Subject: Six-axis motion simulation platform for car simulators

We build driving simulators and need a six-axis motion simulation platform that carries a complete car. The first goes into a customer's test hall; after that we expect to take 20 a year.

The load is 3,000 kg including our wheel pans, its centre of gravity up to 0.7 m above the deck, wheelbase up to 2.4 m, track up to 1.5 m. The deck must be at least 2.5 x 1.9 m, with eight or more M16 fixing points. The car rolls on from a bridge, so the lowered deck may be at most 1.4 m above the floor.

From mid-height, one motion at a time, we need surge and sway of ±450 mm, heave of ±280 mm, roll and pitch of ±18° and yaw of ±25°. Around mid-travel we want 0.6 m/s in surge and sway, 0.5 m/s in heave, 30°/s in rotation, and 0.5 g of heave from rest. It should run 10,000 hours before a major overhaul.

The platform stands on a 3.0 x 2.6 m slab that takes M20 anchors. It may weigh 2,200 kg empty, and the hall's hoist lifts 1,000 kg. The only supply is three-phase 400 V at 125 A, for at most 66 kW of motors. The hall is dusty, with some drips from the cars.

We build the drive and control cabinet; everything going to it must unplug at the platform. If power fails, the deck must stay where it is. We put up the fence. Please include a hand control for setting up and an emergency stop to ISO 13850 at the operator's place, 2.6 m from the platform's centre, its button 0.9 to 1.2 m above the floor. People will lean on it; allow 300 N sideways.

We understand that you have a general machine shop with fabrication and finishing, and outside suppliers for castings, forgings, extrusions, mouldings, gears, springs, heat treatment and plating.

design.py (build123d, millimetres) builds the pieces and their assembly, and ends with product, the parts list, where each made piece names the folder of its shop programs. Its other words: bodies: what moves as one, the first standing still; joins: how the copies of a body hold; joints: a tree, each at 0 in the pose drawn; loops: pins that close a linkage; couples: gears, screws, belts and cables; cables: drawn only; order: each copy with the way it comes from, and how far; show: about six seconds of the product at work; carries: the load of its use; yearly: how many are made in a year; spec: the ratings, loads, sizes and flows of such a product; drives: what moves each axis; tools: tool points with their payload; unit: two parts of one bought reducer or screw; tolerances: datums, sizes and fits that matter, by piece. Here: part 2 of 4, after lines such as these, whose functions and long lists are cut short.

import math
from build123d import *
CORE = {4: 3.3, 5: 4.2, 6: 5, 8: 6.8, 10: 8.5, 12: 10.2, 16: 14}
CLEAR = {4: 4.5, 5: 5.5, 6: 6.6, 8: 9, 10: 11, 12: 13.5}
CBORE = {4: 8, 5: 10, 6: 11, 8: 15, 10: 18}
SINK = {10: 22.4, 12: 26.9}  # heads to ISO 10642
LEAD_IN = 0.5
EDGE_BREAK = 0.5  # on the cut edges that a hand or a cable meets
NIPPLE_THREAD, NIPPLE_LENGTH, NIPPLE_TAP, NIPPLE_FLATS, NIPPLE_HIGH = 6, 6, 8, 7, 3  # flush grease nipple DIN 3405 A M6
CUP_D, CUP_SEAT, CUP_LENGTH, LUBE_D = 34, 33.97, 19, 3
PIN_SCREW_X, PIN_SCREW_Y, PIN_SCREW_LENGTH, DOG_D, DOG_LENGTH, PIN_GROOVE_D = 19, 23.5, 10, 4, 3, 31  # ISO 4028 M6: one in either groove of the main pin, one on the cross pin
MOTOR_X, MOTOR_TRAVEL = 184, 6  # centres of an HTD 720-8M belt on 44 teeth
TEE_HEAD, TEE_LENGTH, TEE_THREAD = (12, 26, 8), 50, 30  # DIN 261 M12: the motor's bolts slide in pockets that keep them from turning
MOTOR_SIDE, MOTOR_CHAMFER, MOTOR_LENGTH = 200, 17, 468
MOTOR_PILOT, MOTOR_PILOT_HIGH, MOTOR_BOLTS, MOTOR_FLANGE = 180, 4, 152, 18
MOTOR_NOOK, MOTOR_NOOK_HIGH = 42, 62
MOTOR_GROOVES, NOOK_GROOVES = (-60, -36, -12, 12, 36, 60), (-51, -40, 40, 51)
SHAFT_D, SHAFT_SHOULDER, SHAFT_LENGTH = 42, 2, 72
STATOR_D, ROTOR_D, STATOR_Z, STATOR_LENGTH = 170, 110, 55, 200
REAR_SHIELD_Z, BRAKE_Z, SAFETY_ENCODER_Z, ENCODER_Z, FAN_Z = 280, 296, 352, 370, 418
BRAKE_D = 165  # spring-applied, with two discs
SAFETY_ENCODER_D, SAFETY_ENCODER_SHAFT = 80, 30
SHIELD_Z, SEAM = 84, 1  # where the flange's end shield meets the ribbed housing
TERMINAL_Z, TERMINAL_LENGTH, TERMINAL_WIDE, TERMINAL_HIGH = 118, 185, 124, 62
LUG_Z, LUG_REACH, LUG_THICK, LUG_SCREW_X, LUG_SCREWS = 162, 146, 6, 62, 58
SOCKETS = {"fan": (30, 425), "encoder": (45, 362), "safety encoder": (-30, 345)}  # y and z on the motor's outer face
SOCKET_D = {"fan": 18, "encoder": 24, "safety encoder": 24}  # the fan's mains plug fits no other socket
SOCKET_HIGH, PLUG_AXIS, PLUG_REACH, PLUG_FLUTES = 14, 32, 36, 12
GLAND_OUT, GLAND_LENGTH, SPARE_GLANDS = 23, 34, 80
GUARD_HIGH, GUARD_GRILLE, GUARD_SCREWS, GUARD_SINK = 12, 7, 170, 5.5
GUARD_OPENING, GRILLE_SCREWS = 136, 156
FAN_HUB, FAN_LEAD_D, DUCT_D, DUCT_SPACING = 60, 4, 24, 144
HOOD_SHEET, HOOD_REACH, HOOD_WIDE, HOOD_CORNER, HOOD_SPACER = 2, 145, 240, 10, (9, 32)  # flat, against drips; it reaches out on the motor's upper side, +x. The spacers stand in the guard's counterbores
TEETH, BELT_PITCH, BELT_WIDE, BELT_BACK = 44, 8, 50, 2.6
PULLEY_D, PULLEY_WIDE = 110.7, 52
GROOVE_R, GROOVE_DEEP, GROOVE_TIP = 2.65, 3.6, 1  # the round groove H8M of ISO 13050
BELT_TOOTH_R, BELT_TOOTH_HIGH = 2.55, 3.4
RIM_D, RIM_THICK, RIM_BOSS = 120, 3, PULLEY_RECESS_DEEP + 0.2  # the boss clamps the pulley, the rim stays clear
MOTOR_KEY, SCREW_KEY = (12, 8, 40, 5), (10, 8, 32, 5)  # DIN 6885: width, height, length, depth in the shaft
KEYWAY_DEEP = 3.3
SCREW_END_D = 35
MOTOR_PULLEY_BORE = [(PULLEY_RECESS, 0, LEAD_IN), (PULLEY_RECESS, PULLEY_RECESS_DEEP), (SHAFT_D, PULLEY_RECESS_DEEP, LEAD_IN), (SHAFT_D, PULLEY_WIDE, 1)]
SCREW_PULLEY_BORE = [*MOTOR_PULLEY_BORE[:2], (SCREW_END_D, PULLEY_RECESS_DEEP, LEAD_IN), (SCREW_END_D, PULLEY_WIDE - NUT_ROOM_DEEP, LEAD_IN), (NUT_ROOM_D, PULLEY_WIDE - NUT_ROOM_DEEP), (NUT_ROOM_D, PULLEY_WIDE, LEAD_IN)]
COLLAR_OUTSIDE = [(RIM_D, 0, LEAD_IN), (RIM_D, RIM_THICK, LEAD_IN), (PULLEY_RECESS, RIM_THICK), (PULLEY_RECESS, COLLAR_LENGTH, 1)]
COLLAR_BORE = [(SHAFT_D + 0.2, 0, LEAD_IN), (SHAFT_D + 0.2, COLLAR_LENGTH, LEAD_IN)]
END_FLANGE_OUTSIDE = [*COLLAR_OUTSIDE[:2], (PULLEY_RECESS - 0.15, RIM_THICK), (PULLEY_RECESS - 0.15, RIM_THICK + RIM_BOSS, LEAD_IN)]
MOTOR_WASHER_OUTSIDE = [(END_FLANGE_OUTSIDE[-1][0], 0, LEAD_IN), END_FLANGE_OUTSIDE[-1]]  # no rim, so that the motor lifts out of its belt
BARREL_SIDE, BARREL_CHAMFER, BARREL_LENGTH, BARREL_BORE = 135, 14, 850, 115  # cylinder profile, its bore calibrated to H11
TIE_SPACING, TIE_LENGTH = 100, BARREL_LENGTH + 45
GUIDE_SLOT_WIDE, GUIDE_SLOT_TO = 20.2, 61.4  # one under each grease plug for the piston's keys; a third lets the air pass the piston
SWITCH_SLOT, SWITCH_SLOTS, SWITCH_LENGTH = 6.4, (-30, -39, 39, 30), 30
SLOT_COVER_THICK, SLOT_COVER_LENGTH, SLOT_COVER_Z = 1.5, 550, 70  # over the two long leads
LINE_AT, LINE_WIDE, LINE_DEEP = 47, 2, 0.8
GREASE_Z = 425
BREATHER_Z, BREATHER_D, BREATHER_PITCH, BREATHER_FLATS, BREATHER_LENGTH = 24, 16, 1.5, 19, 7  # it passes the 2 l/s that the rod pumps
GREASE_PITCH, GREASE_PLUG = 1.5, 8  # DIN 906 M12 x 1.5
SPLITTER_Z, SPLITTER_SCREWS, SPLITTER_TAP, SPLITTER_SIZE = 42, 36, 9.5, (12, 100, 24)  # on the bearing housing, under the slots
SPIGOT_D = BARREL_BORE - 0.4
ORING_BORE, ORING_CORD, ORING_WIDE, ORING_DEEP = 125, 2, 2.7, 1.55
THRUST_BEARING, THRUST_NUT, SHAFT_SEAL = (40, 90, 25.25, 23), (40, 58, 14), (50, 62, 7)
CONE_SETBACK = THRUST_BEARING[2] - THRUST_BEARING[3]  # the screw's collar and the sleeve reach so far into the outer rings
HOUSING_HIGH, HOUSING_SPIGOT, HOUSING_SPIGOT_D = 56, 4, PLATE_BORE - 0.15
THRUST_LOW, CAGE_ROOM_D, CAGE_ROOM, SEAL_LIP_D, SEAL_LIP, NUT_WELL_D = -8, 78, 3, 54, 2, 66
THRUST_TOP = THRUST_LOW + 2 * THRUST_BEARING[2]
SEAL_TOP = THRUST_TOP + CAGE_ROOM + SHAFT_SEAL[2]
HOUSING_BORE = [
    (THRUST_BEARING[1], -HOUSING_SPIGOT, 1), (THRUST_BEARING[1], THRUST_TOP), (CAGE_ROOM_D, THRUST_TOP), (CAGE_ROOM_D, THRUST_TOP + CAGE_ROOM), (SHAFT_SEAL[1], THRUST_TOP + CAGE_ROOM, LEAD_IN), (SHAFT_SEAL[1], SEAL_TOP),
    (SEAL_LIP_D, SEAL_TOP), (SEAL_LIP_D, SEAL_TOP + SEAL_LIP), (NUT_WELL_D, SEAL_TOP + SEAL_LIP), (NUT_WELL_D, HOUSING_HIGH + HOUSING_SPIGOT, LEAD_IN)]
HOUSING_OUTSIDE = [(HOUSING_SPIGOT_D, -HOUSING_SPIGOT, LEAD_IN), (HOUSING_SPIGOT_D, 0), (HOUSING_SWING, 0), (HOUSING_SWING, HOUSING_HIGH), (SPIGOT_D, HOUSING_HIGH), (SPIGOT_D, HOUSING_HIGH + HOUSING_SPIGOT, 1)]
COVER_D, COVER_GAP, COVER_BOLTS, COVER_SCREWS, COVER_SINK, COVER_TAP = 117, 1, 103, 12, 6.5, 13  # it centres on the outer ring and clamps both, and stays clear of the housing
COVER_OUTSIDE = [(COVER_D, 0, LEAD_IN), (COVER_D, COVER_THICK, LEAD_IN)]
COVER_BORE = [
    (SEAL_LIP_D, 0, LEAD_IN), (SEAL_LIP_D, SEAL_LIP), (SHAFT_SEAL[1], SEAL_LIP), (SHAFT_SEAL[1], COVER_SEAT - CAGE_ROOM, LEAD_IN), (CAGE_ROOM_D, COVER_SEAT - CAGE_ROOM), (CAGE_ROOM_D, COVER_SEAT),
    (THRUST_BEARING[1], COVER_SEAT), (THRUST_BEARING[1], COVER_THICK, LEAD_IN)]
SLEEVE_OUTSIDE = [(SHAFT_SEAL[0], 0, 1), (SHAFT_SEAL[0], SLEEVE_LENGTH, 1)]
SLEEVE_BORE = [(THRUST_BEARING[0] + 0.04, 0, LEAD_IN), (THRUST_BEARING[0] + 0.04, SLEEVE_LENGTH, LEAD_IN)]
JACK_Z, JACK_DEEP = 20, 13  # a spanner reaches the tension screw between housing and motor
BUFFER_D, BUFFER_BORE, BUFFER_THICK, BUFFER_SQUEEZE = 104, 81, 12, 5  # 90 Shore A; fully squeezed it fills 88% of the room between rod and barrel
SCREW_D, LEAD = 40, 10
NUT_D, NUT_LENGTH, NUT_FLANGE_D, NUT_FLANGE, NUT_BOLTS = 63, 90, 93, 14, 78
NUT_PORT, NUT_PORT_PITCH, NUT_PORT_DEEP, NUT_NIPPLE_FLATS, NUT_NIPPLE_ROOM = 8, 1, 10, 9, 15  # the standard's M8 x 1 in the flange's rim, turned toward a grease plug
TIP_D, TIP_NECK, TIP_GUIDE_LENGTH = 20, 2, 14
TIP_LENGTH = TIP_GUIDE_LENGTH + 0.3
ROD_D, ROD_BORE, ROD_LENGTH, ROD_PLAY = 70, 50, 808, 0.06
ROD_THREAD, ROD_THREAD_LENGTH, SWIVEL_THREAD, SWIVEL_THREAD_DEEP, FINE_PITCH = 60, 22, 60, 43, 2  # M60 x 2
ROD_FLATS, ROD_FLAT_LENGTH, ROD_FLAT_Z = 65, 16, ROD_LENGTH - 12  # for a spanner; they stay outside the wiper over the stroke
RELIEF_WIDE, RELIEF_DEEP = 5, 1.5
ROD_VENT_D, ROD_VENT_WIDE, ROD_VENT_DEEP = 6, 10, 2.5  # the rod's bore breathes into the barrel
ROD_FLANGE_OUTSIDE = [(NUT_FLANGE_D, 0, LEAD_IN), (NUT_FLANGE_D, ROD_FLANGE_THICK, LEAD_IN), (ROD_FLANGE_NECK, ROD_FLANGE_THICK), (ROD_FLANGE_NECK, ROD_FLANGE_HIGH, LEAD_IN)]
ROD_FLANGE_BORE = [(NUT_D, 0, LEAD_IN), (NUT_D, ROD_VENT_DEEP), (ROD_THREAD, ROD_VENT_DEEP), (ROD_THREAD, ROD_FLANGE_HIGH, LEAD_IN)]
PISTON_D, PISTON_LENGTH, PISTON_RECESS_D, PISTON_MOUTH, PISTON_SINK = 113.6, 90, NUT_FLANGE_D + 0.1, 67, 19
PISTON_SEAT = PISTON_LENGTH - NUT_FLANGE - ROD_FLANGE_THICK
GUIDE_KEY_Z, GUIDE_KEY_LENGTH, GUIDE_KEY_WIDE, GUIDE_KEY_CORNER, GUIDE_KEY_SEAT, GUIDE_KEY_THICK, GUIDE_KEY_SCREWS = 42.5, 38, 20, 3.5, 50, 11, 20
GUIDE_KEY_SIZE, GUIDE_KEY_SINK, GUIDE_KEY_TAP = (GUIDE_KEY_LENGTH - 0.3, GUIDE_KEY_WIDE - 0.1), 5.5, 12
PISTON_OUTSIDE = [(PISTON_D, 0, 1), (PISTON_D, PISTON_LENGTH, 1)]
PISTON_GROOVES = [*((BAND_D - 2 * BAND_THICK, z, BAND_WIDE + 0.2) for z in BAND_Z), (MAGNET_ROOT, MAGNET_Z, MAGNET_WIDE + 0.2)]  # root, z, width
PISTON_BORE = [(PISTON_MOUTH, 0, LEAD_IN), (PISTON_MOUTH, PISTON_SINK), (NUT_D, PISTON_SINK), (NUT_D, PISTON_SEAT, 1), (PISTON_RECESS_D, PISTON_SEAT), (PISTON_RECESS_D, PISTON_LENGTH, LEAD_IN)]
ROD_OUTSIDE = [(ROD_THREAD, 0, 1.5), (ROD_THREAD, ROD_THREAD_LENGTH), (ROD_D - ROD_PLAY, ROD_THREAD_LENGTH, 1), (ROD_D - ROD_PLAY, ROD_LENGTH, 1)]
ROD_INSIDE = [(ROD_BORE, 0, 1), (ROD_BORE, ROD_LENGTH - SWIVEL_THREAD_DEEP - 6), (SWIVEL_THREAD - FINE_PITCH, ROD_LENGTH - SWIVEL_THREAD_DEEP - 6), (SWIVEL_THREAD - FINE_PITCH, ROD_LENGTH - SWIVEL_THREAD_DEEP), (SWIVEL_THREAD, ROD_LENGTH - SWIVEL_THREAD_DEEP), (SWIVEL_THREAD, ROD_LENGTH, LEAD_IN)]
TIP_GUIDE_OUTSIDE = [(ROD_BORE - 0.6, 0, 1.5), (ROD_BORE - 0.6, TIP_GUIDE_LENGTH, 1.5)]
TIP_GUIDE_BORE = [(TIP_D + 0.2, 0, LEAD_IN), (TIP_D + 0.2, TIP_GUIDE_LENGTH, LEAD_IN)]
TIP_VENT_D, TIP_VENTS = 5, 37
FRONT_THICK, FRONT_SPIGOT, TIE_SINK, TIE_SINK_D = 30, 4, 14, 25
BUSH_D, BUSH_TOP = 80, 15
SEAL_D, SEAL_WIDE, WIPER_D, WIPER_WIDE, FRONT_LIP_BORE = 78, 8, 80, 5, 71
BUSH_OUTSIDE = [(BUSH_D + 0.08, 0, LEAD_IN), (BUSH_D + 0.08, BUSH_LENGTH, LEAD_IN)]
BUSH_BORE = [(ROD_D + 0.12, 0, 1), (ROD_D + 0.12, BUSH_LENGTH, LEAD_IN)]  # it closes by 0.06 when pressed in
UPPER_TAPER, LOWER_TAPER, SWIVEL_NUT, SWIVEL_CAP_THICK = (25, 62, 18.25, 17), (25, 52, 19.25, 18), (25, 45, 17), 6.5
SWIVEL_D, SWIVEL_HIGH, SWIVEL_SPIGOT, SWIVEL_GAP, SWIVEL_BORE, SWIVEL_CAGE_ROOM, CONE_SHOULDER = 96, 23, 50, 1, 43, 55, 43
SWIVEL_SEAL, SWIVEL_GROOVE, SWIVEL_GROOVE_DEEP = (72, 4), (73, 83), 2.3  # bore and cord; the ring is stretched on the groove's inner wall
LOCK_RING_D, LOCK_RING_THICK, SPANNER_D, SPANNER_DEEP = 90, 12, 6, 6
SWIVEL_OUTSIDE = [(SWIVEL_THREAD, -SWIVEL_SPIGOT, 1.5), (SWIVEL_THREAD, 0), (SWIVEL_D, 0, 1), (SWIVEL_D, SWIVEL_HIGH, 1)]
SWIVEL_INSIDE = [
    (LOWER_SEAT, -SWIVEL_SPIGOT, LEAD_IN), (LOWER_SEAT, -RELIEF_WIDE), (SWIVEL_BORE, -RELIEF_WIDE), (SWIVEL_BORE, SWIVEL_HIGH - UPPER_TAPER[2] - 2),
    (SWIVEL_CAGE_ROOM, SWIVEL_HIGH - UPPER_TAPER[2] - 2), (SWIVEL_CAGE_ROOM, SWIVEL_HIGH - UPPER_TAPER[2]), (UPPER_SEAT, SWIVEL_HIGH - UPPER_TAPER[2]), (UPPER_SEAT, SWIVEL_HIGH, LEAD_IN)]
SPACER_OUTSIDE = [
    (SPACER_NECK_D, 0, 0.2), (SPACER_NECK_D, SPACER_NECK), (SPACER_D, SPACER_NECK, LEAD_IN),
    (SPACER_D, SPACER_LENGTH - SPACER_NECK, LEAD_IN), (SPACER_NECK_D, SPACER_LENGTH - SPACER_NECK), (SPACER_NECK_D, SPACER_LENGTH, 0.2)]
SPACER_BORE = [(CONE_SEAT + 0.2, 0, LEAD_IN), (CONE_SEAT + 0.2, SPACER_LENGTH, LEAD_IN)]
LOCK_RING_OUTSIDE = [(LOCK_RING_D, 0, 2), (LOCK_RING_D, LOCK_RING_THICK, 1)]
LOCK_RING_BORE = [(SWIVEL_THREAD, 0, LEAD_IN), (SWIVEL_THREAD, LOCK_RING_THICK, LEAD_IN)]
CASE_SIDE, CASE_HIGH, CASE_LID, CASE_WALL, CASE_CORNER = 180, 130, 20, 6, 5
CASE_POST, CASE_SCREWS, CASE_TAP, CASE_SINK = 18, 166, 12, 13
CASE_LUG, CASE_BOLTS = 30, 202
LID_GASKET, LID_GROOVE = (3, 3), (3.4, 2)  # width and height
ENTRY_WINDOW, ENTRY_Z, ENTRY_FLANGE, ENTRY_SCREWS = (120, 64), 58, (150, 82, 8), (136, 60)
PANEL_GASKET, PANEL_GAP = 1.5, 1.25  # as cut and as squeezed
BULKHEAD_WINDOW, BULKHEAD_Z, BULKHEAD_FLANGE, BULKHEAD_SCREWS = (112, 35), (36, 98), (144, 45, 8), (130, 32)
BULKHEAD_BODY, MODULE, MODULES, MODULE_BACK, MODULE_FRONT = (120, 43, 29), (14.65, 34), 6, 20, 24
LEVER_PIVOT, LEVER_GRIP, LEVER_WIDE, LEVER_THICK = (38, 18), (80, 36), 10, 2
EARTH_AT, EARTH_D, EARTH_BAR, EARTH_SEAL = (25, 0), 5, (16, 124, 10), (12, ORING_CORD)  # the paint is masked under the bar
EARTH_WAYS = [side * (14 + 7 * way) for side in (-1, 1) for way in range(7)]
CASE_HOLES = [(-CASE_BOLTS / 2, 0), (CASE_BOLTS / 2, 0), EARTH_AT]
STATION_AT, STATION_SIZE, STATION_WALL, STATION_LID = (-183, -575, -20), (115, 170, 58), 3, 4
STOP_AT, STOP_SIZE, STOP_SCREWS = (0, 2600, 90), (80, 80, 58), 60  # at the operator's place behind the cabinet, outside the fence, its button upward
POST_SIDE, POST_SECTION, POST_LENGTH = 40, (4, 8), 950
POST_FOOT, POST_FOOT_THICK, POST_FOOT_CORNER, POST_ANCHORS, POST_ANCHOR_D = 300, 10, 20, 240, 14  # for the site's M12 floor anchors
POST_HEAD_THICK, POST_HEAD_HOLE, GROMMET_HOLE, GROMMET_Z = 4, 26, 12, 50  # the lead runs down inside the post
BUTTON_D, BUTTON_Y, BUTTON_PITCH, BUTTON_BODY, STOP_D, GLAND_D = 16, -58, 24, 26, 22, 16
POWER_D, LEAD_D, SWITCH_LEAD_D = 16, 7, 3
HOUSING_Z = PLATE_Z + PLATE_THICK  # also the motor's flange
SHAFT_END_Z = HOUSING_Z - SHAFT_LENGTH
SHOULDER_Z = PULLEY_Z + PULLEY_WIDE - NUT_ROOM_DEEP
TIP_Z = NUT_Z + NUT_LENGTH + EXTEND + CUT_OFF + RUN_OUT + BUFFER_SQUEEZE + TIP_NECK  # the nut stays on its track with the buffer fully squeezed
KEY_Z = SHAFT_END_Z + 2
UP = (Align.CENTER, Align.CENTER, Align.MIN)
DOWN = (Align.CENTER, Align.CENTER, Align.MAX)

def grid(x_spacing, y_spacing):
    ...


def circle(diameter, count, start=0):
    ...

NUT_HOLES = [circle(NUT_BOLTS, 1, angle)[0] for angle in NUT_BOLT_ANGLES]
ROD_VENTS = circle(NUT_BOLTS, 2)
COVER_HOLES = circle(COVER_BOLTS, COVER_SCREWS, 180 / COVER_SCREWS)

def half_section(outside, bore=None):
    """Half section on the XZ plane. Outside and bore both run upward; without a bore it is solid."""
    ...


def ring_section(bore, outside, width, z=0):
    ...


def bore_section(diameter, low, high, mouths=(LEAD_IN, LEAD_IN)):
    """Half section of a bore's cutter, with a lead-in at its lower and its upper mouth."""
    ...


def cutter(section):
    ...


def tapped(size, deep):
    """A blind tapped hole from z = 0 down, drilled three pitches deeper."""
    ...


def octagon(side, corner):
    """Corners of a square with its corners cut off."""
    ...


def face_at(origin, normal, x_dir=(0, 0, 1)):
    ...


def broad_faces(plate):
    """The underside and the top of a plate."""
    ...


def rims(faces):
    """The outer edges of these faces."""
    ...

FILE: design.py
# ---------------------------------------------------------------- belt drive
def pulley_section():
    """The toothed outline, with a groove on +x."""
    with BuildSketch() as section:
        Circle(PULLEY_D / 2)
        with PolarLocations(PULLEY_D / 2 - GROOVE_DEEP + GROOVE_R, TEETH):
            Circle(GROOVE_R, mode=Mode.SUBTRACT)
        fillet(section.vertices(), GROOVE_TIP)
    return section.sketch


def pulley(bore, shaft, key):
    with BuildPart() as wheel:
        extrude(pulley_section(), PULLEY_WIDE)
        revolve(half_section([(RIM_D, 0), (RIM_D, PULLEY_WIDE)], bore), Axis.Z, mode=Mode.INTERSECT)
        Box(shaft / 2 + KEYWAY_DEEP, key[0], PULLEY_WIDE, align=(Align.MIN, Align.CENTER, Align.MIN), mode=Mode.SUBTRACT)
    return wheel.part


def make_motor_pulley():
    return pulley(MOTOR_PULLEY_BORE, SHAFT_D, MOTOR_KEY)


def make_screw_pulley():
    return pulley(SCREW_PULLEY_BORE, SCREW_END_D, SCREW_KEY)


def make_pulley_collar():
    with BuildPart() as collar:
        revolve(half_section(COLLAR_OUTSIDE, COLLAR_BORE), Axis.Z)
    return collar.part


def shaft_end_washer(outside):
    with BuildPart() as washer:
        revolve(half_section(outside), Axis.Z)
        with Locations(Rot(180, 0, 0)):
            CounterSinkHole(CLEAR[10] / 2, SINK[10] / 2, counter_sink_angle=90)
    return washer.part


def make_end_flange():
    return shaft_end_washer(END_FLANGE_OUTSIDE)


def make_motor_washer():
    return shaft_end_washer(MOTOR_WASHER_OUTSIDE)


def make_belt():
    reach = PULLEY_D / 2 - BELT_TOOTH_HIGH + BELT_TOOTH_R
    with BuildPart() as belt:
        with BuildSketch():
            with Locations((MOTOR_X / 2, 0)):
                SlotCenterToCenter(MOTOR_X, PULLEY_D + 2 * BELT_BACK)
                SlotCenterToCenter(MOTOR_X, PULLEY_D, mode=Mode.SUBTRACT)
                with GridLocations(BELT_PITCH, 2 * reach, MOTOR_X // BELT_PITCH - 1, 2):
                    Circle(BELT_TOOTH_R)
            for x, start in ((0, 90), (MOTOR_X, -90)):
                with Locations((x, 0)), PolarLocations(reach, TEETH // 2 + 1, start, 180, endpoint=True):
                    Circle(BELT_TOOTH_R)
        extrude(amount=BELT_WIDE)
    return belt.part


def key_outline(key, plane):
    """A parallel key along z, on a plane that faces +x."""
    with BuildSketch(plane) as outline:
        with Locations((key[2] / 2, 0)):
            SlotOverall(key[2], key[0])
    return outline.sketch


def make_key(key):
    with BuildPart() as bar:
        extrude(key_outline(key, face_at((0, 0, 0), (1, 0, 0))), key[1])
    return bar.part


# ---------------------------------------------------------------- servo motor (origin in the flange's face, terminal box toward +x)
GUARD_SPOTS = grid(GUARD_SCREWS, GUARD_SCREWS)


def make_motor_case():
    half = MOTOR_SIDE / 2
    with BuildPart() as case:
        with BuildSketch():
            Polygon(*octagon(MOTOR_SIDE, MOTOR_CHAMFER), align=None)
        extrude(amount=MOTOR_LENGTH)
        Cylinder(MOTOR_PILOT / 2, MOTOR_PILOT_HIGH, align=DOWN)
        with Locations(*((x, y, MOTOR_FLANGE) for x, y in grid(MOTOR_SIDE, MOTOR_SIDE))):
            Box(2 * MOTOR_NOOK, 2 * MOTOR_NOOK, MOTOR_NOOK_HIGH, align=UP, mode=Mode.SUBTRACT)
        with Locations(*grid(MOTOR_BOLTS, MOTOR_BOLTS)):
            Hole(CLEAR[12] / 2, MOTOR_FLANGE)
        with BuildSketch(Plane.XY.offset(MOTOR_FLANGE + MOTOR_NOOK_HIGH + 8)):
            with Locations(*(spot for at in MOTOR_GROOVES for spot in ((at, half), (at, -half), (-half, at)))):
                Rectangle(4, 4)
            with PolarLocations((MOTOR_SIDE - MOTOR_CHAMFER) / math.sqrt(2), 4, 45):
                Rectangle(3, 3)
        extrude(amount=MOTOR_LENGTH, mode=Mode.SUBTRACT)
        with BuildSketch(Plane.XY.offset(MOTOR_FLANGE)):
            with Locations(*((at, side * half) for at in NOOK_GROOVES for side in (1, -1))):
                Rectangle(6, 10)
        extrude(amount=MOTOR_NOOK_HIGH, mode=Mode.SUBTRACT)
        with BuildSketch(Plane.XY.offset(SHIELD_Z)):
            Rectangle(MOTOR_SIDE, MOTOR_SIDE)
            Polygon(*octagon(MOTOR_SIDE - 2 * SEAM, MOTOR_CHAMFER), align=None, mode=Mode.SUBTRACT)
        extrude(amount=SEAM, mode=Mode.SUBTRACT)
        # terminal box with its lid and glands, lifting lugs with their screws, rating plates, sockets
        with Locations(face_at((half, 0, TERMINAL_Z + TERMINAL_LENGTH / 2), (1, 0, 0))):
            Box(TERMINAL_LENGTH - 6, TERMINAL_WIDE - 6, TERMINAL_HIGH - 18, align=UP)
            with Locations((0, 0, TERMINAL_HIGH - 18)):
                Box(TERMINAL_LENGTH, TERMINAL_WIDE, 18, align=UP)
        chamfer(case.faces().sort_by(Axis.X)[-1].edges(), 8)
        with Locations(face_at((half + TERMINAL_HIGH, 0, TERMINAL_Z + TERMINAL_LENGTH / 2), (1, 0, 0))):
            with GridLocations(TERMINAL_LENGTH - 36, TERMINAL_WIDE - 36, 2, 2):
                Cylinder(5, 3, align=UP)
            with Locations((TERMINAL_LENGTH / 2 - 26, 0)):
                Box(24, 36, 1, align=UP)
        with BuildSketch(Plane.XY.offset(TERMINAL_Z + 3)):
            with Locations((half + GLAND_OUT, 0)):
                RegularPolygon(18, 6, major_radius=False, rotation=30)
        extrude(amount=-12)
        with Locations((half + GLAND_OUT, 0, TERMINAL_Z)):
            Cylinder(16, GLAND_LENGTH, align=DOWN)
            Cylinder(POWER_D / 2, GLAND_LENGTH, align=DOWN, mode=Mode.SUBTRACT)
        with BuildSketch(Plane.XY.offset(TERMINAL_Z + 3)):
            with Locations((half + GLAND_OUT, 0)), GridLocations(0, SPARE_GLANDS, 1, 2):
                RegularPolygon(11, 6, major_radius=False)
        extrude(amount=-7)
        with Locations((half + GLAND_OUT, 0, TERMINAL_Z)), GridLocations(0, SPARE_GLANDS, 1, 2):
            Cylinder(9, 22, align=DOWN)
        with Locations((half + GLAND_OUT, SPARE_GLANDS / 2, TERMINAL_Z)):
            Cylinder(LEAD_D / 2, 22, align=DOWN, mode=Mode.SUBTRACT)
        with BuildSketch(Plane.XZ.offset(half - 2), Plane.XZ.offset(2 - half - LUG_THICK)):
            Polygon((48, LUG_Z - 42), (75, LUG_Z - 42), (LUG_REACH, LUG_Z - 20), (LUG_REACH, LUG_Z + 20), (75, LUG_Z + 42), (48, LUG_Z + 42), align=None)
            with Locations((LUG_REACH - 24, LUG_Z)):
                Circle(11, mode=Mode.SUBTRACT)
        extrude(amount=LUG_THICK)
        with Locations(*(face_at((LUG_SCREW_X, side * (half + LUG_THICK - 2), LUG_Z), (0, side, 0)) for side in (1, -1))), GridLocations(LUG_SCREWS, 0, 2, 1):
            Cone(7, 5, 3, align=UP)
        with Locations((0, half, 45), Pos(half, 0, 45) * Rot(0, 0, 90)):
            Box(52, 2, 32)
        for name, (y, z) in SOCKETS.items():
            with Locations(face_at((half, y, z), (1, 0, 0))):
                Box(SOCKET_D[name] + 10, SOCKET_D[name] + 10, 4, align=UP)
                Cylinder(SOCKET_D[name] / 2, SOCKET_HIGH + 8, align=UP)
        # rooms for winding, brake and encoder, and for the fan
        revolve(half_section([(70, -MOTOR_PILOT_HIGH), (70, 4), (50.1, 4), (50.1, 30), (STATOR_D - 20, 30), (STATOR_D - 20, STATOR_Z), (STATOR_D, STATOR_Z), (STATOR_D, REAR_SHIELD_Z), (35.1, REAR_SHIELD_Z), (35.1, BRAKE_Z), (STATOR_D, BRAKE_Z), (STATOR_D, FAN_Z - 16)]), Axis.Z, mode=Mode.SUBTRACT)
        with Locations((0, 0, FAN_Z - 10)):
            Cylinder(88, MOTOR_LENGTH, align=UP, mode=Mode.SUBTRACT)
            for turn in (45, -45):
                Box(DUCT_SPACING * math.sqrt(2), DUCT_D - 4, DUCT_D, rotation=(0, 0, turn), align=UP, mode=Mode.SUBTRACT)
        # the air runs down the four corners and leaves above the flange
        with Locations(*((*spot, MOTOR_FLANGE + MOTOR_NOOK_HIGH) for spot in grid(DUCT_SPACING, DUCT_SPACING))):
            Cylinder(DUCT_D / 2, FAN_Z - 10 + DUCT_D - MOTOR_FLANGE - MOTOR_NOOK_HIGH, align=UP, mode=Mode.SUBTRACT)
        with Locations(face_at((half + SOCKET_HIGH, *SOCKETS["fan"]), (1, 0, 0))):
            Cylinder(FAN_LEAD_D / 2 + 1, half / 2, align=DOWN, mode=Mode.SUBTRACT)
        with Locations(*((*spot, MOTOR_LENGTH) for spot in GUARD_SPOTS)):
            add(tapped(5, 12), mode=Mode.SUBTRACT)
    return case.part


def make_motor_stator():
    with BuildPart() as stator:
        revolve(ring_section(ROTOR_D + 2, STATOR_D, STATOR_LENGTH, STATOR_Z), Axis.Z)
        revolve(ring_section(ROTOR_D + 6, STATOR_D - 24, STATOR_LENGTH + 44, STATOR_Z - 22), Axis.Z)
    return stator.part


def make_motor_rotor():
    core = STATOR_Z + STATOR_LENGTH
    with BuildPart() as rotor:
        revolve(half_section([(SHAFT_D - 0.02, -SHAFT_LENGTH, 1), (SHAFT_D - 0.02, -SHAFT_SHOULDER), (50, -SHAFT_SHOULDER), (50, 30.1), (60, 30.1), (60, STATOR_Z), (ROTOR_D, STATOR_Z), (ROTOR_D, core), (46, core), (46, REAR_SHIELD_Z - 0.1), (35, REAR_SHIELD_Z - 0.1), (35, SAFETY_ENCODER_Z - 4), (SAFETY_ENCODER_SHAFT, SAFETY_ENCODER_Z - 4), (SAFETY_ENCODER_SHAFT, ENCODER_Z - 1), (14, ENCODER_Z - 1), (14, ENCODER_Z + 20)]), Axis.Z)
        extrude(key_outline(MOTOR_KEY, face_at((SHAFT_D / 2 - MOTOR_KEY[3], 0, KEY_Z - HOUSING_Z), (1, 0, 0))), MOTOR_KEY[1], mode=Mode.SUBTRACT)
        with Locations(Pos(0, 0, -SHAFT_LENGTH) * Rot(180, 0, 0)):
            add(tapped(10, 24), mode=Mode.SUBTRACT)
    return rotor.part


def make_motor_brake():
    with BuildPart() as brake:
        revolve(half_section([(BRAKE_D, BRAKE_Z), (BRAKE_D, SAFETY_ENCODER_Z, 2)], [(35.4, BRAKE_Z), (35.4, SAFETY_ENCODER_Z)]), Axis.Z)
    return brake.part


def make_safety_encoder():
    """A hollow-shaft multi-turn absolute encoder that needs no battery. Only the safety controller reads it"""
    with BuildPart() as encoder:
        revolve(ring_section(SAFETY_ENCODER_SHAFT + 0.2, SAFETY_ENCODER_D, ENCODER_Z - SAFETY_ENCODER_Z, SAFETY_ENCODER_Z), Axis.Z)
    return encoder.part


def make_motor_encoder():
    with BuildPart() as encoder:
        revolve(half_section([(58, ENCODER_Z), (58, ENCODER_Z + 30, 2)]), Axis.Z)
        with Locations((0, 0, ENCODER_Z)):
            Cylinder(7.1, 22, align=UP, mode=Mode.SUBTRACT)
    return encoder.part


def make_motor_fan():
    with BuildPart() as fan:
        with Locations((0, 0, FAN_Z)):
            Cylinder(FAN_HUB / 2, MOTOR_LENGTH + GUARD_GRILLE - FAN_Z, align=UP)
        with Locations((0, 0, FAN_Z + 28)), PolarLocations(54, 7):
            Box(56, 40, 2, rotation=(35, 0, 0))
    return fan.part


def make_fan_guard():
    with BuildPart() as guard:
        with BuildSketch():
            Polygon(*octagon(MOTOR_SIDE, MOTOR_CHAMFER), align=None)
        extrude(amount=GUARD_HIGH)
        chamfer(guard.faces().sort_by(Axis.Z)[-1].edges(), 3)
        Hole(GUARD_OPENING / 2)
        with Locations(*((*spot, GUARD_HIGH) for spot in GUARD_SPOTS)):
            CounterBoreHole(CLEAR[5] / 2, CBORE[5] / 2, GUARD_SINK)
        with BuildSketch(Plane.XY.offset(GUARD_GRILLE)):
            for radius in (58, 47, 36, 25, 14):
                Circle(radius + 1)
                Circle(radius - 1, mode=Mode.SUBTRACT)
            Rectangle(GRILLE_SCREWS, 3, rotation=45)
            Rectangle(GRILLE_SCREWS, 3, rotation=-45)
        extrude(amount=3)
        with Locations((0, 0, GUARD_HIGH)), PolarLocations(GRILLE_SCREWS / 2, 4, 45):
            Cone(6, 4, 3, align=UP)
    return guard.part


def fan_hood_outline():
    with BuildSketch() as hood:
        with Locations(((HOOD_REACH - MOTOR_SIDE / 2) / 2, 0)):
            RectangleRounded(HOOD_REACH + MOTOR_SIDE / 2, HOOD_WIDE, HOOD_CORNER)
        with Locations(*GUARD_SPOTS):
            Circle(CLEAR[5] / 2, mode=Mode.SUBTRACT)
    return hood.sketch


def make_fan_hood():
    with BuildPart() as hood:
        extrude(fan_hood_outline(), HOOD_SHEET)
        chamfer(rims(broad_faces(hood)), EDGE_BREAK)
    return hood.part


def make_hood_spacer():
    outside, length = HOOD_SPACER
    with BuildPart() as spacer:
        revolve(half_section([(outside, 0, 0.3), (outside, length, 0.3)], [(CLEAR[5], 0), (CLEAR[5], length)]), Axis.Z)
    return spacer.part


def make_motor_plug(socket):
    """A keyed round plug with an angled shell: on the socket along z, its lead toward +y."""
    with BuildPart() as plug:
        revolve(half_section([(socket + 8, 0, 1), (socket + 8, 16, 1), (socket + 4, 16), (socket + 4, PLUG_AXIS + 8, 4)]), Axis.Z)
        Cylinder(socket / 2, 16, align=UP, mode=Mode.SUBTRACT)
        with PolarLocations(socket / 2 + 4, PLUG_FLUTES, 180 / PLUG_FLUTES):
            Box(1.6, 2.5, 16, align=UP, mode=Mode.SUBTRACT)
        with Locations(face_at((0, 0, PLUG_AXIS - 4), (0, 1, 0))):
            Cylinder(10, PLUG_REACH, align=UP)
            with Locations((0, 0, PLUG_REACH)):
                Box(22, 30, 9, align=DOWN)
                Hole(LEAD_D / 2, 14)
    return plug.part


# ---------------------------------------------------------------- cylinder
HOUSING_NIPPLE = face_at((-BARREL_SIDE / 2, 0, THRUST_LOW + THRUST_BEARING[2]), (-1, 0, 0))  # on the greasing groove between the outer rings; spent grease lifts the upper seal's lip and leaves into the barrel
SPLITTER_SEAT = face_at((-BARREL_SIDE / 2, 0, SPLITTER_Z), (-1, 0, 0))


def grease_way(deep):
    """A nipple's thread from z = 0 down, its core drilled on to that depth."""
    return cutter(half_section([(CORE[NIPPLE_THREAD], -deep), (CORE[NIPPLE_THREAD], -NIPPLE_TAP), (NIPPLE_THREAD, -NIPPLE_TAP), (NIPPLE_THREAD, 0)]))


def make_bearing_housing():
    with BuildPart() as housing:
        revolve(half_section(HOUSING_OUTSIDE, HOUSING_BORE), Axis.Z)
        with BuildSketch():
            Polygon(*octagon(BARREL_SIDE, BARREL_CHAMFER), align=None)
        extrude(amount=2 * HOUSING_HIGH, both=True, mode=Mode.INTERSECT)
        revolve(oring_groove(HOUSING_HIGH - ORING_DEEP), Axis.Z, mode=Mode.SUBTRACT)
        with Locations(*grid(TIE_SPACING, TIE_SPACING)):
            Hole(10 / 2)
        with Locations(*(Pos(*spot, -HOUSING_SPIGOT) * Rot(180, 0, 0) for spot in COVER_HOLES)):
            add(tapped(6, COVER_TAP), mode=Mode.SUBTRACT)
        with Locations(face_at((BARREL_SIDE / 2, 0, JACK_Z), (1, 0, 0))):
            add(tapped(8, JACK_DEEP), mode=Mode.SUBTRACT)
        with Locations(HOUSING_NIPPLE):
            add(grease_way(BARREL_SIDE / 2), mode=Mode.SUBTRACT)
        with Locations(SPLITTER_SEAT), GridLocations(0, SPLITTER_SCREWS, 1, 2):
            add(tapped(4, SPLITTER_TAP), mode=Mode.SUBTRACT)
    return housing.part


def oring_groove(z, bore=ORING_BORE):
    middle = bore + ORING_CORD
    return ring_section(middle - ORING_WIDE, middle + ORING_WIDE, ORING_DEEP, z)


def make_bearing_cover():
    with BuildPart() as cover:
        revolve(half_section(COVER_OUTSIDE, COVER_BORE), Axis.Z)
        with Locations(*(Pos(*spot) * Rot(180, 0, 0) for spot in COVER_HOLES)):
            CounterBoreHole(CLEAR[6] / 2, CBORE[6] / 2, COVER_SINK)
    return cover.part


def make_seal_sleeve():
    with BuildPart() as sleeve:
        revolve(half_section(SLEEVE_OUTSIDE, SLEEVE_BORE), Axis.Z)
    return sleeve.part


def buffer_outline():
    with BuildSketch() as ring:
        Circle(BUFFER_D / 2)
        Circle(BUFFER_BORE / 2, mode=Mode.SUBTRACT)
    return ring.sketch


def make_buffer():
    with BuildPart() as buffer:
        extrude(buffer_outline(), BUFFER_THICK)
    return buffer.part


def barrel_section():
    half = BARREL_SIDE / 2
    with BuildSketch() as section:
        Polygon(*octagon(BARREL_SIDE, BARREL_CHAMFER), align=None)
        Circle(BARREL_BORE / 2, mode=Mode.SUBTRACT)
        Rectangle(GUIDE_SLOT_WIDE, 2 * GUIDE_SLOT_TO, mode=Mode.SUBTRACT)
        Rectangle(GUIDE_SLOT_TO, GUIDE_SLOT_WIDE, align=(Align.MAX, Align.CENTER), mode=Mode.SUBTRACT)
        with Locations(*grid(TIE_SPACING, TIE_SPACING)):
            Circle(CLEAR[10] / 2, mode=Mode.SUBTRACT)
        with Locations(*((-half, y) for y in SWITCH_SLOTS)):
            Rectangle(2 * SWITCH_SLOT, SWITCH_SLOT, mode=Mode.SUBTRACT)
        with PolarLocations(half, 4), GridLocations(0, 2 * LINE_AT, 1, 2):
            Rectangle(2 * LINE_DEEP, LINE_WIDE, mode=Mode.SUBTRACT)
    return section.sketch


def make_barrel():
    with BuildPart() as barrel:
        extrude(barrel_section(), BARREL_LENGTH)
        with Locations(Plane.XZ * Pos(0, GREASE_Z)):
            Hole(12 / 2)
        with Locations(face_at((BARREL_SIDE / 2, 0, BREATHER_Z), (1, 0, 0))):
            Hole(BREATHER_D / 2, BARREL_SIDE / 2)
    return barrel.part


def make_front_cap():
    with BuildPart() as cap:
        with BuildSketch():
            Polygon(*octagon(BARREL_SIDE, BARREL_CHAMFER), align=None)
        extrude(amount=FRONT_THICK)
        chamfer(cap.faces().sort_by(Axis.Z)[-1].edges(), 1)
        revolve(half_section([(SPIGOT_D, -FRONT_SPIGOT, 1), (SPIGOT_D, 0)]), Axis.Z)
        Hole(FRONT_LIP_BORE / 2)
        revolve(bore_section(BUSH_D, -FRONT_SPIGOT, BUSH_TOP, (LEAD_IN, 0)), Axis.Z, mode=Mode.SUBTRACT)
        revolve(bore_section(SEAL_D, BUSH_TOP, BUSH_TOP + SEAL_WIDE, (0, 0)), Axis.Z, mode=Mode.SUBTRACT)
        revolve(bore_section(WIPER_D, FRONT_THICK - WIPER_WIDE, FRONT_THICK, (0, LEAD_IN)), Axis.Z, mode=Mode.SUBTRACT)
        revolve(oring_groove(0), Axis.Z, mode=Mode.SUBTRACT)
        with Locations(*((*spot, FRONT_THICK) for spot in grid(TIE_SPACING, TIE_SPACING))):
            CounterBoreHole(CLEAR[10] / 2, TIE_SINK_D / 2, TIE_SINK)
    return cap.part


def make_rod_bush():
    with BuildPart() as bush:
        revolve(half_section(BUSH_OUTSIDE, BUSH_BORE), Axis.Z)
    return bush.part


def make_lip_seal(shaft, outside, wide):
    """A seal for a rod or shaft, whose lip is drawn into it."""
    with BuildPart() as seal:
        revolve(half_section([(outside, 0, LEAD_IN), (outside, wide)], [(shaft + 1, 0), (shaft - 1.4, wide - 1), (shaft + 1, wide)]), Axis.Z)
    return seal.part


def make_breather():
    with BuildPart() as breather:
        with BuildSketch():
            RegularPolygon(BREATHER_FLATS / 2, 6, major_radius=False)
        extrude(amount=4)
        revolve(half_section([(BREATHER_D, -BREATHER_LENGTH, LEAD_IN), (BREATHER_D, 0), (BREATHER_FLATS - 1, 0), (BREATHER_FLATS - 1, 8, 2)]), Axis.Z)
    return breather.part


def make_stroke_switch():
    with BuildPart() as switch:
        Box(SWITCH_SLOT, SWITCH_SLOT, SWITCH_LENGTH)
    return switch.part


def make_slot_cover():
    with BuildPart() as strip:
        Box(SLOT_COVER_THICK, SWITCH_SLOT, SLOT_COVER_LENGTH, align=UP)
    return strip.part


def make_splitter():
    with BuildPart() as splitter:
        Box(*SPLITTER_SIZE[::-1], align=UP)
        with Locations((0, 0, SPLITTER_SIZE[0])), GridLocations(0, SPLITTER_SCREWS, 1, 2):
            CounterBoreHole(CLEAR[4] / 2, CBORE[4] / 2, 4)
    return splitter.part

# ---------------------------------------------------------------- screw, piston, rod and swivel
def make_ball_screw():
    """It lies along the leg. The ball track is left plain"""
    collar, track = HOUSING_Z + THRUST_TOP - CONE_SETBACK, HOUSING_Z + SEAL_TOP + SEAL_LIP
    with BuildPart() as screw:
        revolve(half_section([
            (SCREW_END_D - 0.02, SHAFT_END_Z, 1), (SCREW_END_D - 0.02, SHOULDER_Z), (THRUST_BEARING[0], SHOULDER_Z, LEAD_IN), (THRUST_BEARING[0], collar), (SHAFT_SEAL[0], collar, 1), (SHAFT_SEAL[0], track, LEAD_IN),
            (SCREW_D, track), (SCREW_D, TIP_Z - TIP_NECK, 1), (28, TIP_Z - TIP_NECK), (28, TIP_Z), (TIP_D, TIP_Z), (TIP_D, TIP_Z + TIP_LENGTH, LEAD_IN)]), Axis.Z)
        extrude(key_outline(SCREW_KEY, face_at((SCREW_END_D / 2 - SCREW_KEY[3], 0, KEY_Z), (1, 0, 0))), SCREW_KEY[1], mode=Mode.SUBTRACT)
        with Locations(Pos(0, 0, SHAFT_END_Z) * Rot(180, 0, 0)):
            add(tapped(10, 24), mode=Mode.SUBTRACT)
        with Locations((0, 0, TIP_Z + TIP_LENGTH)):
            add(tapped(8, 21), mode=Mode.SUBTRACT)
    return screw.part


NUT_NIPPLE = face_at((0, NUT_FLANGE_D / 2 - 0.2, NUT_LENGTH - NUT_FLANGE / 2), (0, 1, 0))  # near mid-stroke it lies under one of the barrel's plugs; both plugs serve the keys' slots


def make_ball_nut():
    body = NUT_LENGTH - NUT_FLANGE
    with BuildPart() as nut:
        revolve(half_section([(NUT_D - 0.04, 0, 1), (NUT_D - 0.04, body), (NUT_FLANGE_D - 0.4, body, LEAD_IN), (NUT_FLANGE_D - 0.4, NUT_LENGTH, LEAD_IN)]), Axis.Z)
        Hole(SCREW_D / 2 + 0.05)
        with Locations(*NUT_HOLES):
            Hole(CLEAR[8] / 2)
        with Locations(NUT_NIPPLE):
            CounterBoreHole(LUBE_D / 2, NUT_PORT / 2, NUT_PORT_DEEP, NUT_FLANGE_D / 2)
    return nut.part


KEY_SEATS = [face_at((0, side * GUIDE_KEY_SEAT, GUIDE_KEY_Z), (0, side, 0)) for side in (1, -1)]
PISTON_PORT = face_at((0, NUT_FLANGE_D / 2 - 1, PISTON_SEAT + NUT_FLANGE / 2), (0, 1, 0))


def make_piston():
    with BuildPart() as piston:
        revolve(half_section(PISTON_OUTSIDE, PISTON_BORE), Axis.Z)
        for root, z, wide in PISTON_GROOVES:
            revolve(ring_section(root, BARREL_BORE, wide, z), Axis.Z, mode=Mode.SUBTRACT)
        with Locations(*(Pos(*spot) * Rot(180, 0, 0) for spot in NUT_HOLES)):
            CounterBoreHole(CLEAR[8] / 2, CBORE[8] / 2, PISTON_SINK)
        with BuildSketch(*KEY_SEATS):
            RectangleRounded(GUIDE_KEY_LENGTH, GUIDE_KEY_WIDE, GUIDE_KEY_CORNER)
        extrude(amount=GUIDE_KEY_THICK, mode=Mode.SUBTRACT)
        with Locations(*KEY_SEATS), GridLocations(GUIDE_KEY_SCREWS, 0, 2, 1):
            add(tapped(5, GUIDE_KEY_TAP), mode=Mode.SUBTRACT)
        with Locations(PISTON_PORT):
            Cylinder(NUT_NIPPLE_ROOM / 2, PISTON_D / 2, align=UP, mode=Mode.SUBTRACT)
    return piston.part


def make_rod_flange():
    with BuildPart() as flange:
        revolve(half_section(ROD_FLANGE_OUTSIDE, ROD_FLANGE_BORE), Axis.Z)
        with Locations(*NUT_HOLES):
            Hole(8 / 2)
        with Locations(*ROD_VENTS):
            Hole(ROD_VENT_D / 2)
        with BuildSketch():
            SlotCenterToCenter(NUT_BOLTS, ROD_VENT_WIDE)
        extrude(amount=ROD_VENT_DEEP, mode=Mode.SUBTRACT)
    return flange.part


def make_guide_key():
    with BuildPart() as key:
        with BuildSketch():
            RectangleRounded(*GUIDE_KEY_SIZE, GUIDE_KEY_CORNER)
        extrude(amount=GUIDE_KEY_THICK)
        with Locations((0, 0, GUIDE_KEY_THICK)), GridLocations(GUIDE_KEY_SCREWS, 0, 2, 1):
            CounterBoreHole(CLEAR[5] / 2, CBORE[5] / 2, GUIDE_KEY_SINK)
    return key.part


def make_tip_guide():
    with BuildPart() as guide:
        revolve(half_section(TIP_GUIDE_OUTSIDE, TIP_GUIDE_BORE), Axis.Z)
        with Locations(*circle(TIP_VENTS, 3)):
            Hole(TIP_VENT_D / 2)
    return guide.part


def make_rod():
    with BuildPart() as rod:
        revolve(half_section(ROD_OUTSIDE, ROD_INSIDE), Axis.Z)
        revolve(ring_section(ROD_THREAD - 2 * RELIEF_DEEP, ROD_D, RELIEF_WIDE, ROD_THREAD_LENGTH - RELIEF_WIDE), Axis.Z, mode=Mode.SUBTRACT)
        with Locations((0, 0, ROD_FLAT_Z)), PolarLocations(ROD_FLATS / 2, 2):
            Box(ROD_D, ROD_D, ROD_FLAT_LENGTH, align=(Align.MIN, Align.CENTER, Align.CENTER), mode=Mode.SUBTRACT)
    return rod.part


def spanner_holes(diameter, z, count):
    return [face_at((x, y, z), (x, y, 0)) for x, y in circle(diameter, count)]


def make_swivel_housing():
    with BuildPart() as housing:
        revolve(half_section(SWIVEL_OUTSIDE, SWIVEL_INSIDE), Axis.Z)
        revolve(ring_section(SWIVEL_THREAD - 2 * RELIEF_DEEP, ROD_D, RELIEF_WIDE, -RELIEF_WIDE), Axis.Z, mode=Mode.SUBTRACT)
        revolve(ring_section(*SWIVEL_GROOVE, SWIVEL_GROOVE_DEEP, SWIVEL_HIGH - SWIVEL_GROOVE_DEEP), Axis.Z, mode=Mode.SUBTRACT)
        with Locations(*spanner_holes(SWIVEL_D, SWIVEL_HIGH / 2, 2)):
            Hole(SPANNER_D / 2, SPANNER_DEEP)
    return housing.part


def make_cone_spacer():
    with BuildPart() as spacer:
        revolve(half_section(SPACER_OUTSIDE, SPACER_BORE), Axis.Z)
    return spacer.part


def make_swivel_cap():
    """A steel cup in a rubber skin, closed toward the rod's bore."""
    with BuildPart() as cap:
        revolve(half_section([(LOWER_TAPER[1] + 0.2, 0), (LOWER_TAPER[1] + 0.2, SWIVEL_CAP_THICK, LEAD_IN)]), Axis.Z)
        with Locations((0, 0, SWIVEL_CAP_THICK)):
            Hole(LOWER_TAPER[1] / 2 - 2, SWIVEL_CAP_THICK - 2)
    return cap.part


def make_lock_ring():
    with BuildPart() as ring:
        revolve(half_section(LOCK_RING_OUTSIDE, LOCK_RING_BORE), Axis.Z)
        with Locations(*spanner_holes(LOCK_RING_D, LOCK_RING_THICK / 2 + LEAD_IN, 4)):
            Hole(SPANNER_D / 2, SPANNER_DEEP)
    return ring.part


# ---------------------------------------------------------------- connector boxes, button station and stop post
ENTRY = face_at((0, -CASE_SIDE / 2, ENTRY_Z), (0, -1, 0), (1, 0, 0)).location
BULKHEADS = [face_at((0, CASE_SIDE / 2, z), (0, 1, 0), (1, 0, 0)).location for z in BULKHEAD_Z]
PANEL_SPOTS = [*(ENTRY * Pos(*spot) for spot in grid(*ENTRY_SCREWS)), *(wall * Pos(*spot) for wall in BULKHEADS for spot in grid(*BULKHEAD_SCREWS))]
CASE_SPOTS = grid(CASE_SCREWS, CASE_SCREWS)


def case_room(grown=0):
    """The inside of a connector box, between its four corner posts."""
    with BuildSketch() as room:
        Rectangle(*[CASE_SIDE - 2 * (CASE_WALL - grown)] * 2)
        with Locations(*grid(CASE_SIDE, CASE_SIDE)):
            RectangleRounded(*[2 * (CASE_POST - grown)] * 2, 8 - grown, mode=Mode.SUBTRACT)
    return room.sketch


def lid_gasket_outline(wide):
    with BuildSketch() as loop:
        add(case_room((CASE_WALL + wide) / 2))
        add(case_room((CASE_WALL - wide) / 2), mode=Mode.SUBTRACT)
    return loop.sketch


def make_connector_box():
    """Its draft is left off"""
    with BuildPart() as box:
        with BuildSketch():
            RectangleRounded(CASE_SIDE, CASE_SIDE, CASE_CORNER)
        extrude(amount=CASE_HIGH)
        with BuildSketch():
            SlotOverall(CASE_BOLTS + 20, CASE_LUG)
        extrude(amount=CASE_WALL)
        with BuildSketch(Plane.XY.offset(CASE_WALL)):
            add(case_room())
        extrude(amount=CASE_HIGH, mode=Mode.SUBTRACT)
        for walls, window in (([ENTRY], ENTRY_WINDOW), (BULKHEADS, BULKHEAD_WINDOW)):
            with BuildSketch(*walls):
                RectangleRounded(*window, 3)
            extrude(amount=-CASE_WALL, mode=Mode.SUBTRACT)
        with Locations(*PANEL_SPOTS):
            Hole(4 / 2, CASE_WALL)
        with Locations(*CASE_HOLES):
            Hole(CLEAR[8] / 2)
        with Locations(EARTH_AT):
            add(cutter(oring_groove(0, EARTH_SEAL[0])), mode=Mode.SUBTRACT)
        with Locations(*((*spot, CASE_HIGH) for spot in CASE_SPOTS)):
            add(tapped(5, CASE_TAP), mode=Mode.SUBTRACT)
    return box.part


def make_connector_lid():
    with BuildPart() as lid:
        with BuildSketch():
            RectangleRounded(CASE_SIDE, CASE_SIDE, CASE_CORNER)
        extrude(amount=CASE_LID)
        chamfer(lid.faces().sort_by(Axis.Z)[-1].edges(), 1)
        extrude(case_room(), CASE_LID - 4, dir=(0, 0, 1), mode=Mode.SUBTRACT)
        extrude(lid_gasket_outline(LID_GROOVE[0]), LID_GROOVE[1], dir=(0, 0, 1), mode=Mode.SUBTRACT)
        with Locations(*((*spot, CASE_LID) for spot in CASE_SPOTS)):
            CounterBoreHole(CLEAR[5] / 2, CBORE[5] / 2, CASE_SINK)
    return lid.part


def make_lid_gasket():
    with BuildPart() as gasket:
        extrude(lid_gasket_outline(LID_GASKET[0]), LID_GASKET[1] / 2, both=True)
    return gasket.part


def make_earth_bar():
    with BuildPart() as bar:
        Box(*EARTH_BAR, align=UP)
        Hole(CLEAR[8] / 2)
        with Locations(*((0, y, EARTH_BAR[2]) for y in EARTH_WAYS)):
            Cylinder(3, 4, align=UP)
        with Locations(*(face_at((0, y, EARTH_BAR[2] / 2), (1, 0, 0)) for y in EARTH_WAYS)):
            Hole(EARTH_D / 2)
    return bar.part


POWER_ENTRIES = [(x, y) for y in (-15, 15) for x in (-40, 0, 40)]
FAN_ENTRIES = [(x, y) for y in (-24, 0, 24) for x in (-20, 20)]
# From below, a row each for the brakes, the switches, the encoders and the safety encoders; then the station and the stop
SIGNAL_ENTRIES = [*((x, y) for y in (-21, -7, 7, 21) for x in range(-45, 31, 15)), (45, -21), (45, -7)]


def panel_flange(flange, screws):
    with BuildSketch() as outline:
        RectangleRounded(*flange[:2], 5)
        with Locations(*grid(*screws)):
            Circle(CLEAR[4] / 2, mode=Mode.SUBTRACT)
    return outline.sketch


def make_panel_gasket(flange, screws, window):
    with BuildPart() as gasket:
        with BuildSketch():
            add(panel_flange(flange, screws))
            RectangleRounded(*window, 3, mode=Mode.SUBTRACT)
        extrude(amount=PANEL_GASKET / 2, both=True)
    return gasket.part


def make_entry_plate(*kinds):
    with BuildPart() as plate:
        extrude(panel_flange(ENTRY_FLANGE, ENTRY_SCREWS), ENTRY_FLANGE[2])
        for entries, diameter in kinds:
            with Locations(*entries):
                Hole(diameter / 2)
    return plate.part


def make_panel_socket():
    """The contacts are left off"""
    with BuildPart() as socket:
        extrude(panel_flange(BULKHEAD_FLANGE, BULKHEAD_SCREWS), BULKHEAD_FLANGE[2])
        with BuildSketch():
            RectangleRounded(*BULKHEAD_BODY[:2], 5)
            RectangleRounded(*BULKHEAD_WINDOW, 3, mode=Mode.SUBTRACT)
        extrude(amount=BULKHEAD_BODY[2])
        with Locations((0, 0, -MODULE_BACK)), GridLocations(MODULE[0], 0, MODULES, 1):
            Box(MODULE[0] - 0.4, MODULE[1], MODULE_BACK + MODULE_FRONT, align=UP)
        with Locations(*grid(BULKHEAD_WINDOW[0] - 10, BULKHEAD_WINDOW[1] - 10)[:2]):
            Cylinder(2, BULKHEAD_BODY[2], align=UP)  # coding pins, set differently in each housing
        for side in (1, -1):
            pivot, grip = ((side * x, z) for x, z in (LEVER_PIVOT, LEVER_GRIP))
            with BuildSketch(Plane.XZ.offset(BULKHEAD_BODY[1] / 2), Plane.XZ.offset(-BULKHEAD_BODY[1] / 2 - LEVER_THICK)):
                SlotCenterPoint((Vector(pivot) + Vector(grip)) / 2, grip, LEVER_WIDE)
            extrude(amount=LEVER_THICK)
            with Locations(Plane.XZ * Pos(*grip)):
                Cylinder(LEVER_WIDE / 2 - 1, BULKHEAD_BODY[1])
    return socket.part


def post_foot_outline():
    with BuildSketch() as foot:
        RectangleRounded(POST_FOOT, POST_FOOT, POST_FOOT_CORNER)
        with Locations((0, 0), *grid(POST_ANCHORS, POST_ANCHORS)):  # the middle one drains the post
            Circle(POST_ANCHOR_D / 2, mode=Mode.SUBTRACT)
    return foot.sketch


def make_post_foot():
    with BuildPart() as foot:
        extrude(post_foot_outline(), POST_FOOT_THICK)
        chamfer(broad_faces(foot).edges(), EDGE_BREAK)
    return foot.part


GROMMET = face_at((-POST_SIDE / 2, 0, GROMMET_Z), (-1, 0, 0))
STOP_SPOTS = circle(STOP_SCREWS, 2)


def make_stop_post():
    wall, corner = POST_SECTION
    with BuildPart() as post:
        with BuildSketch():
            RectangleRounded(POST_SIDE, POST_SIDE, corner)
            RectangleRounded(POST_SIDE - 2 * wall, POST_SIDE - 2 * wall, corner - wall, mode=Mode.SUBTRACT)
        extrude(amount=POST_LENGTH)
        with Locations(GROMMET):
            Hole(GROMMET_HOLE / 2, wall)
    return post.part


def post_head_outline():
    with BuildSketch() as head:
        RectangleRounded(*STOP_SIZE[:2], 5)
        Circle(POST_HEAD_HOLE / 2, mode=Mode.SUBTRACT)
    return head.sketch


def make_post_head():
    with BuildPart() as head:
        extrude(post_head_outline(), POST_HEAD_THICK)
        with Locations(*STOP_SPOTS):
            Hole(4 / 2)
    return head.part


def make_grommet():
    wall, rim = POST_SECTION[0], GROMMET_HOLE + 4
    with BuildPart() as grommet:
        revolve(half_section([(GROMMET_HOLE - 1, -wall - 3), (GROMMET_HOLE + 1.6, -wall), (GROMMET_HOLE, -wall), (GROMMET_HOLE, 0), (rim, 0), (rim, 2, 1)]), Axis.Z)
        Hole(LEAD_D / 2)
    return grommet.part


BUTTONS = [(BUTTON_PITCH * k, BUTTON_Y) for k in (-1.5, -0.5, 0.5, 1.5)]
STATION_GLAND = face_at((-STATION_SIZE[0] / 2, 40, 20), (-1, 0, 0))
STATION_STOP = face_at((0, STATION_SIZE[1] / 2, 28), (0, 1, 0))  # on its far end
STATION_ENABLE = face_at((-STATION_SIZE[0] / 2, -5, 28), (-1, 0, 0))  # under the hand that holds it
STOP_GLAND = face_at((0, 0, 0), (0, 0, -1), (1, 0, 0))


def lid_screws(size):
    return grid(size[0] - 14, size[1] - 14)


def make_button_box(size, *holes):
    """Holes: a place on a wall or the floor, and a diameter."""
    with BuildPart() as box:
        with BuildSketch():
            RectangleRounded(*size[:2], 5)
        extrude(amount=size[2])
        with BuildSketch(Plane.XY.offset(STATION_WALL)):
            Rectangle(*(side - 2 * STATION_WALL for side in size[:2]))
            with Locations(*lid_screws(size)):
                Rectangle(11, 11, mode=Mode.SUBTRACT)
        extrude(amount=size[2], mode=Mode.SUBTRACT)
        with Locations(*((*spot, size[2]) for spot in lid_screws(size))):
            add(tapped(4, 10), mode=Mode.SUBTRACT)
        for place, diameter in holes:
            with Locations(place):
                Hole(diameter / 2, STATION_WALL)
    return box.part


def make_button_lid(size, buttons, diameter):
    with BuildPart() as lid:
        with BuildSketch():
            RectangleRounded(*size[:2], 5)
        extrude(amount=STATION_LID)
        chamfer(lid.faces().sort_by(Axis.Z)[-1].edges(), 1)
        with Locations(*lid_screws(size)):
            Hole(CLEAR[4] / 2)
        with Locations(*buttons):
            Hole(diameter / 2 + 0.1)
    return lid.part


def make_panel_switch(hole, wall, head, high):
    """A push button, the panel's face at z = 0."""
    with BuildPart() as switch:
        revolve(half_section([(hole - 2, -wall - BUTTON_BODY), (hole - 2, -wall - 8), (hole, -wall - 8), (hole, 0), (hole + 3, 0), (hole + 3, high / 2), (head, high / 2), (head, high, high / 5)]), Axis.Z)
    return switch.part


def make_gland():
    with BuildPart() as gland:
        with BuildSketch():
            RegularPolygon(9.5, 6, major_radius=False)
        extrude(amount=3.5)
        revolve(half_section([(GLAND_D, -8), (GLAND_D, 5.5), (21.2, 5.5), (21.2, 25, 3)]), Axis.Z)
        Hole(LEAD_D / 2)
    return gland.part


# ---------------------------------------------------------------- standard parts
HEAD = {4: 7, 5: 8.5, 6: 10, 8: 13, 10: 16, 12: 18}
HEX_KEY = {4: 3, 5: 4, 6: 5, 8: 6, 10: 8, 12: 10}
FLATS = {8: 13, 10: 16, 12: 18}


def socket_screw(size, length, head, top, key, key_deep):
    with BuildPart() as screw:
        revolve(half_section([(size, -length, min(0.6, 0.12 * size)), *head]), Axis.Z)
        with BuildSketch(Plane.XY.offset(top)):
            RegularPolygon(key / 2, 6, major_radius=False)
        extrude(amount=-key_deep, mode=Mode.SUBTRACT)
    return screw.part


def make_cap_screw(size, length):
    return socket_screw(size, length, [(size, 0), (HEAD[size], 0), (HEAD[size], size, size / 10)], size, HEX_KEY[size], 0.55 * size)


def make_sunk_screw(size, length):
    return socket_screw(size, length, [(size, -0.62 * size), (2.24 * size, 0)], 0, HEX_KEY[size] - 2, 0.44 * size)


def make_button_screw(length):
    return socket_screw(4, length, [(4, 0), (7.6, 0), (7.6, 0.4), (6.4, 1.4), (3.4, 2.2)], 2.2, 2.5, 1.3)


def make_grease_plug():
    """Its taper is drawn straight"""
    return socket_screw(12, GREASE_PLUG, [(12, 0)], 0, 6, 4)


def make_grease_nipple(size=NIPPLE_THREAD, flats=NIPPLE_FLATS):
    with BuildPart() as nipple:
        with BuildSketch():
            RegularPolygon(flats / 2, 6, major_radius=False)
        extrude(amount=NIPPLE_HIGH)
        revolve(half_section([(size, -NIPPLE_LENGTH, LEAD_IN), (size, 0)]), Axis.Z)
        revolve(half_section([(2, NIPPLE_HIGH / 2), (5.5, NIPPLE_HIGH)]), Axis.Z, mode=Mode.SUBTRACT)
    return nipple.part


def make_pin_screw():
    """Its dog's end is at z = 0."""
    with BuildPart() as screw:
        revolve(half_section([(DOG_D, 0), (DOG_D, DOG_LENGTH), (6, DOG_LENGTH + 1), (6, PIN_SCREW_LENGTH, LEAD_IN)]), Axis.Z)
        with BuildSketch(Plane.XY.offset(PIN_SCREW_LENGTH)):
            RegularPolygon(3 / 2, 6, major_radius=False)
        extrude(amount=-3.5, mode=Mode.SUBTRACT)
    return screw.part


def make_hex_bolt(length):
    with BuildPart() as bolt:
        with BuildSketch():
            RegularPolygon(FLATS[8] / 2, 6, major_radius=False)
        extrude(amount=5.3)
        revolve(half_section([(8, -length, 0.6), (8, 0)]), Axis.Z)
    return bolt.part


def make_tee_bolt():
    with BuildPart() as bolt:
        Box(*TEE_HEAD, align=UP)
        revolve(half_section([(12, -TEE_LENGTH, 1), (12, 0)]), Axis.Z)
    return bolt.part


def make_nut(size, high, collar=0):
    with BuildPart() as nut:
        with BuildSketch():
            RegularPolygon(FLATS[size] / 2, 6, major_radius=False)
        extrude(amount=high)
        if collar:
            revolve(half_section([(FLATS[size] - 1, high), (FLATS[size] - 1, high + collar, 1)]), Axis.Z)
        Hole(size / 2)
    return nut.part


def make_shaft_nut(bore, outside, high):
    """A slotted lock nut, its narrow face upward."""
    with BuildPart() as nut:
        revolve(half_section([(outside, 0), (outside, high - 2), (outside - 7, high)]), Axis.Z)
        Hole(bore / 2)
        with PolarLocations(outside / 2, 4):
            Box(4, 5, high, align=UP, mode=Mode.SUBTRACT)
    return nut.part


def make_pin(diameter, low, high, point):
    with BuildPart() as pin:
        revolve(half_section([(diameter, low, point), (diameter, high, point)]), Axis.Z)
    return pin.part
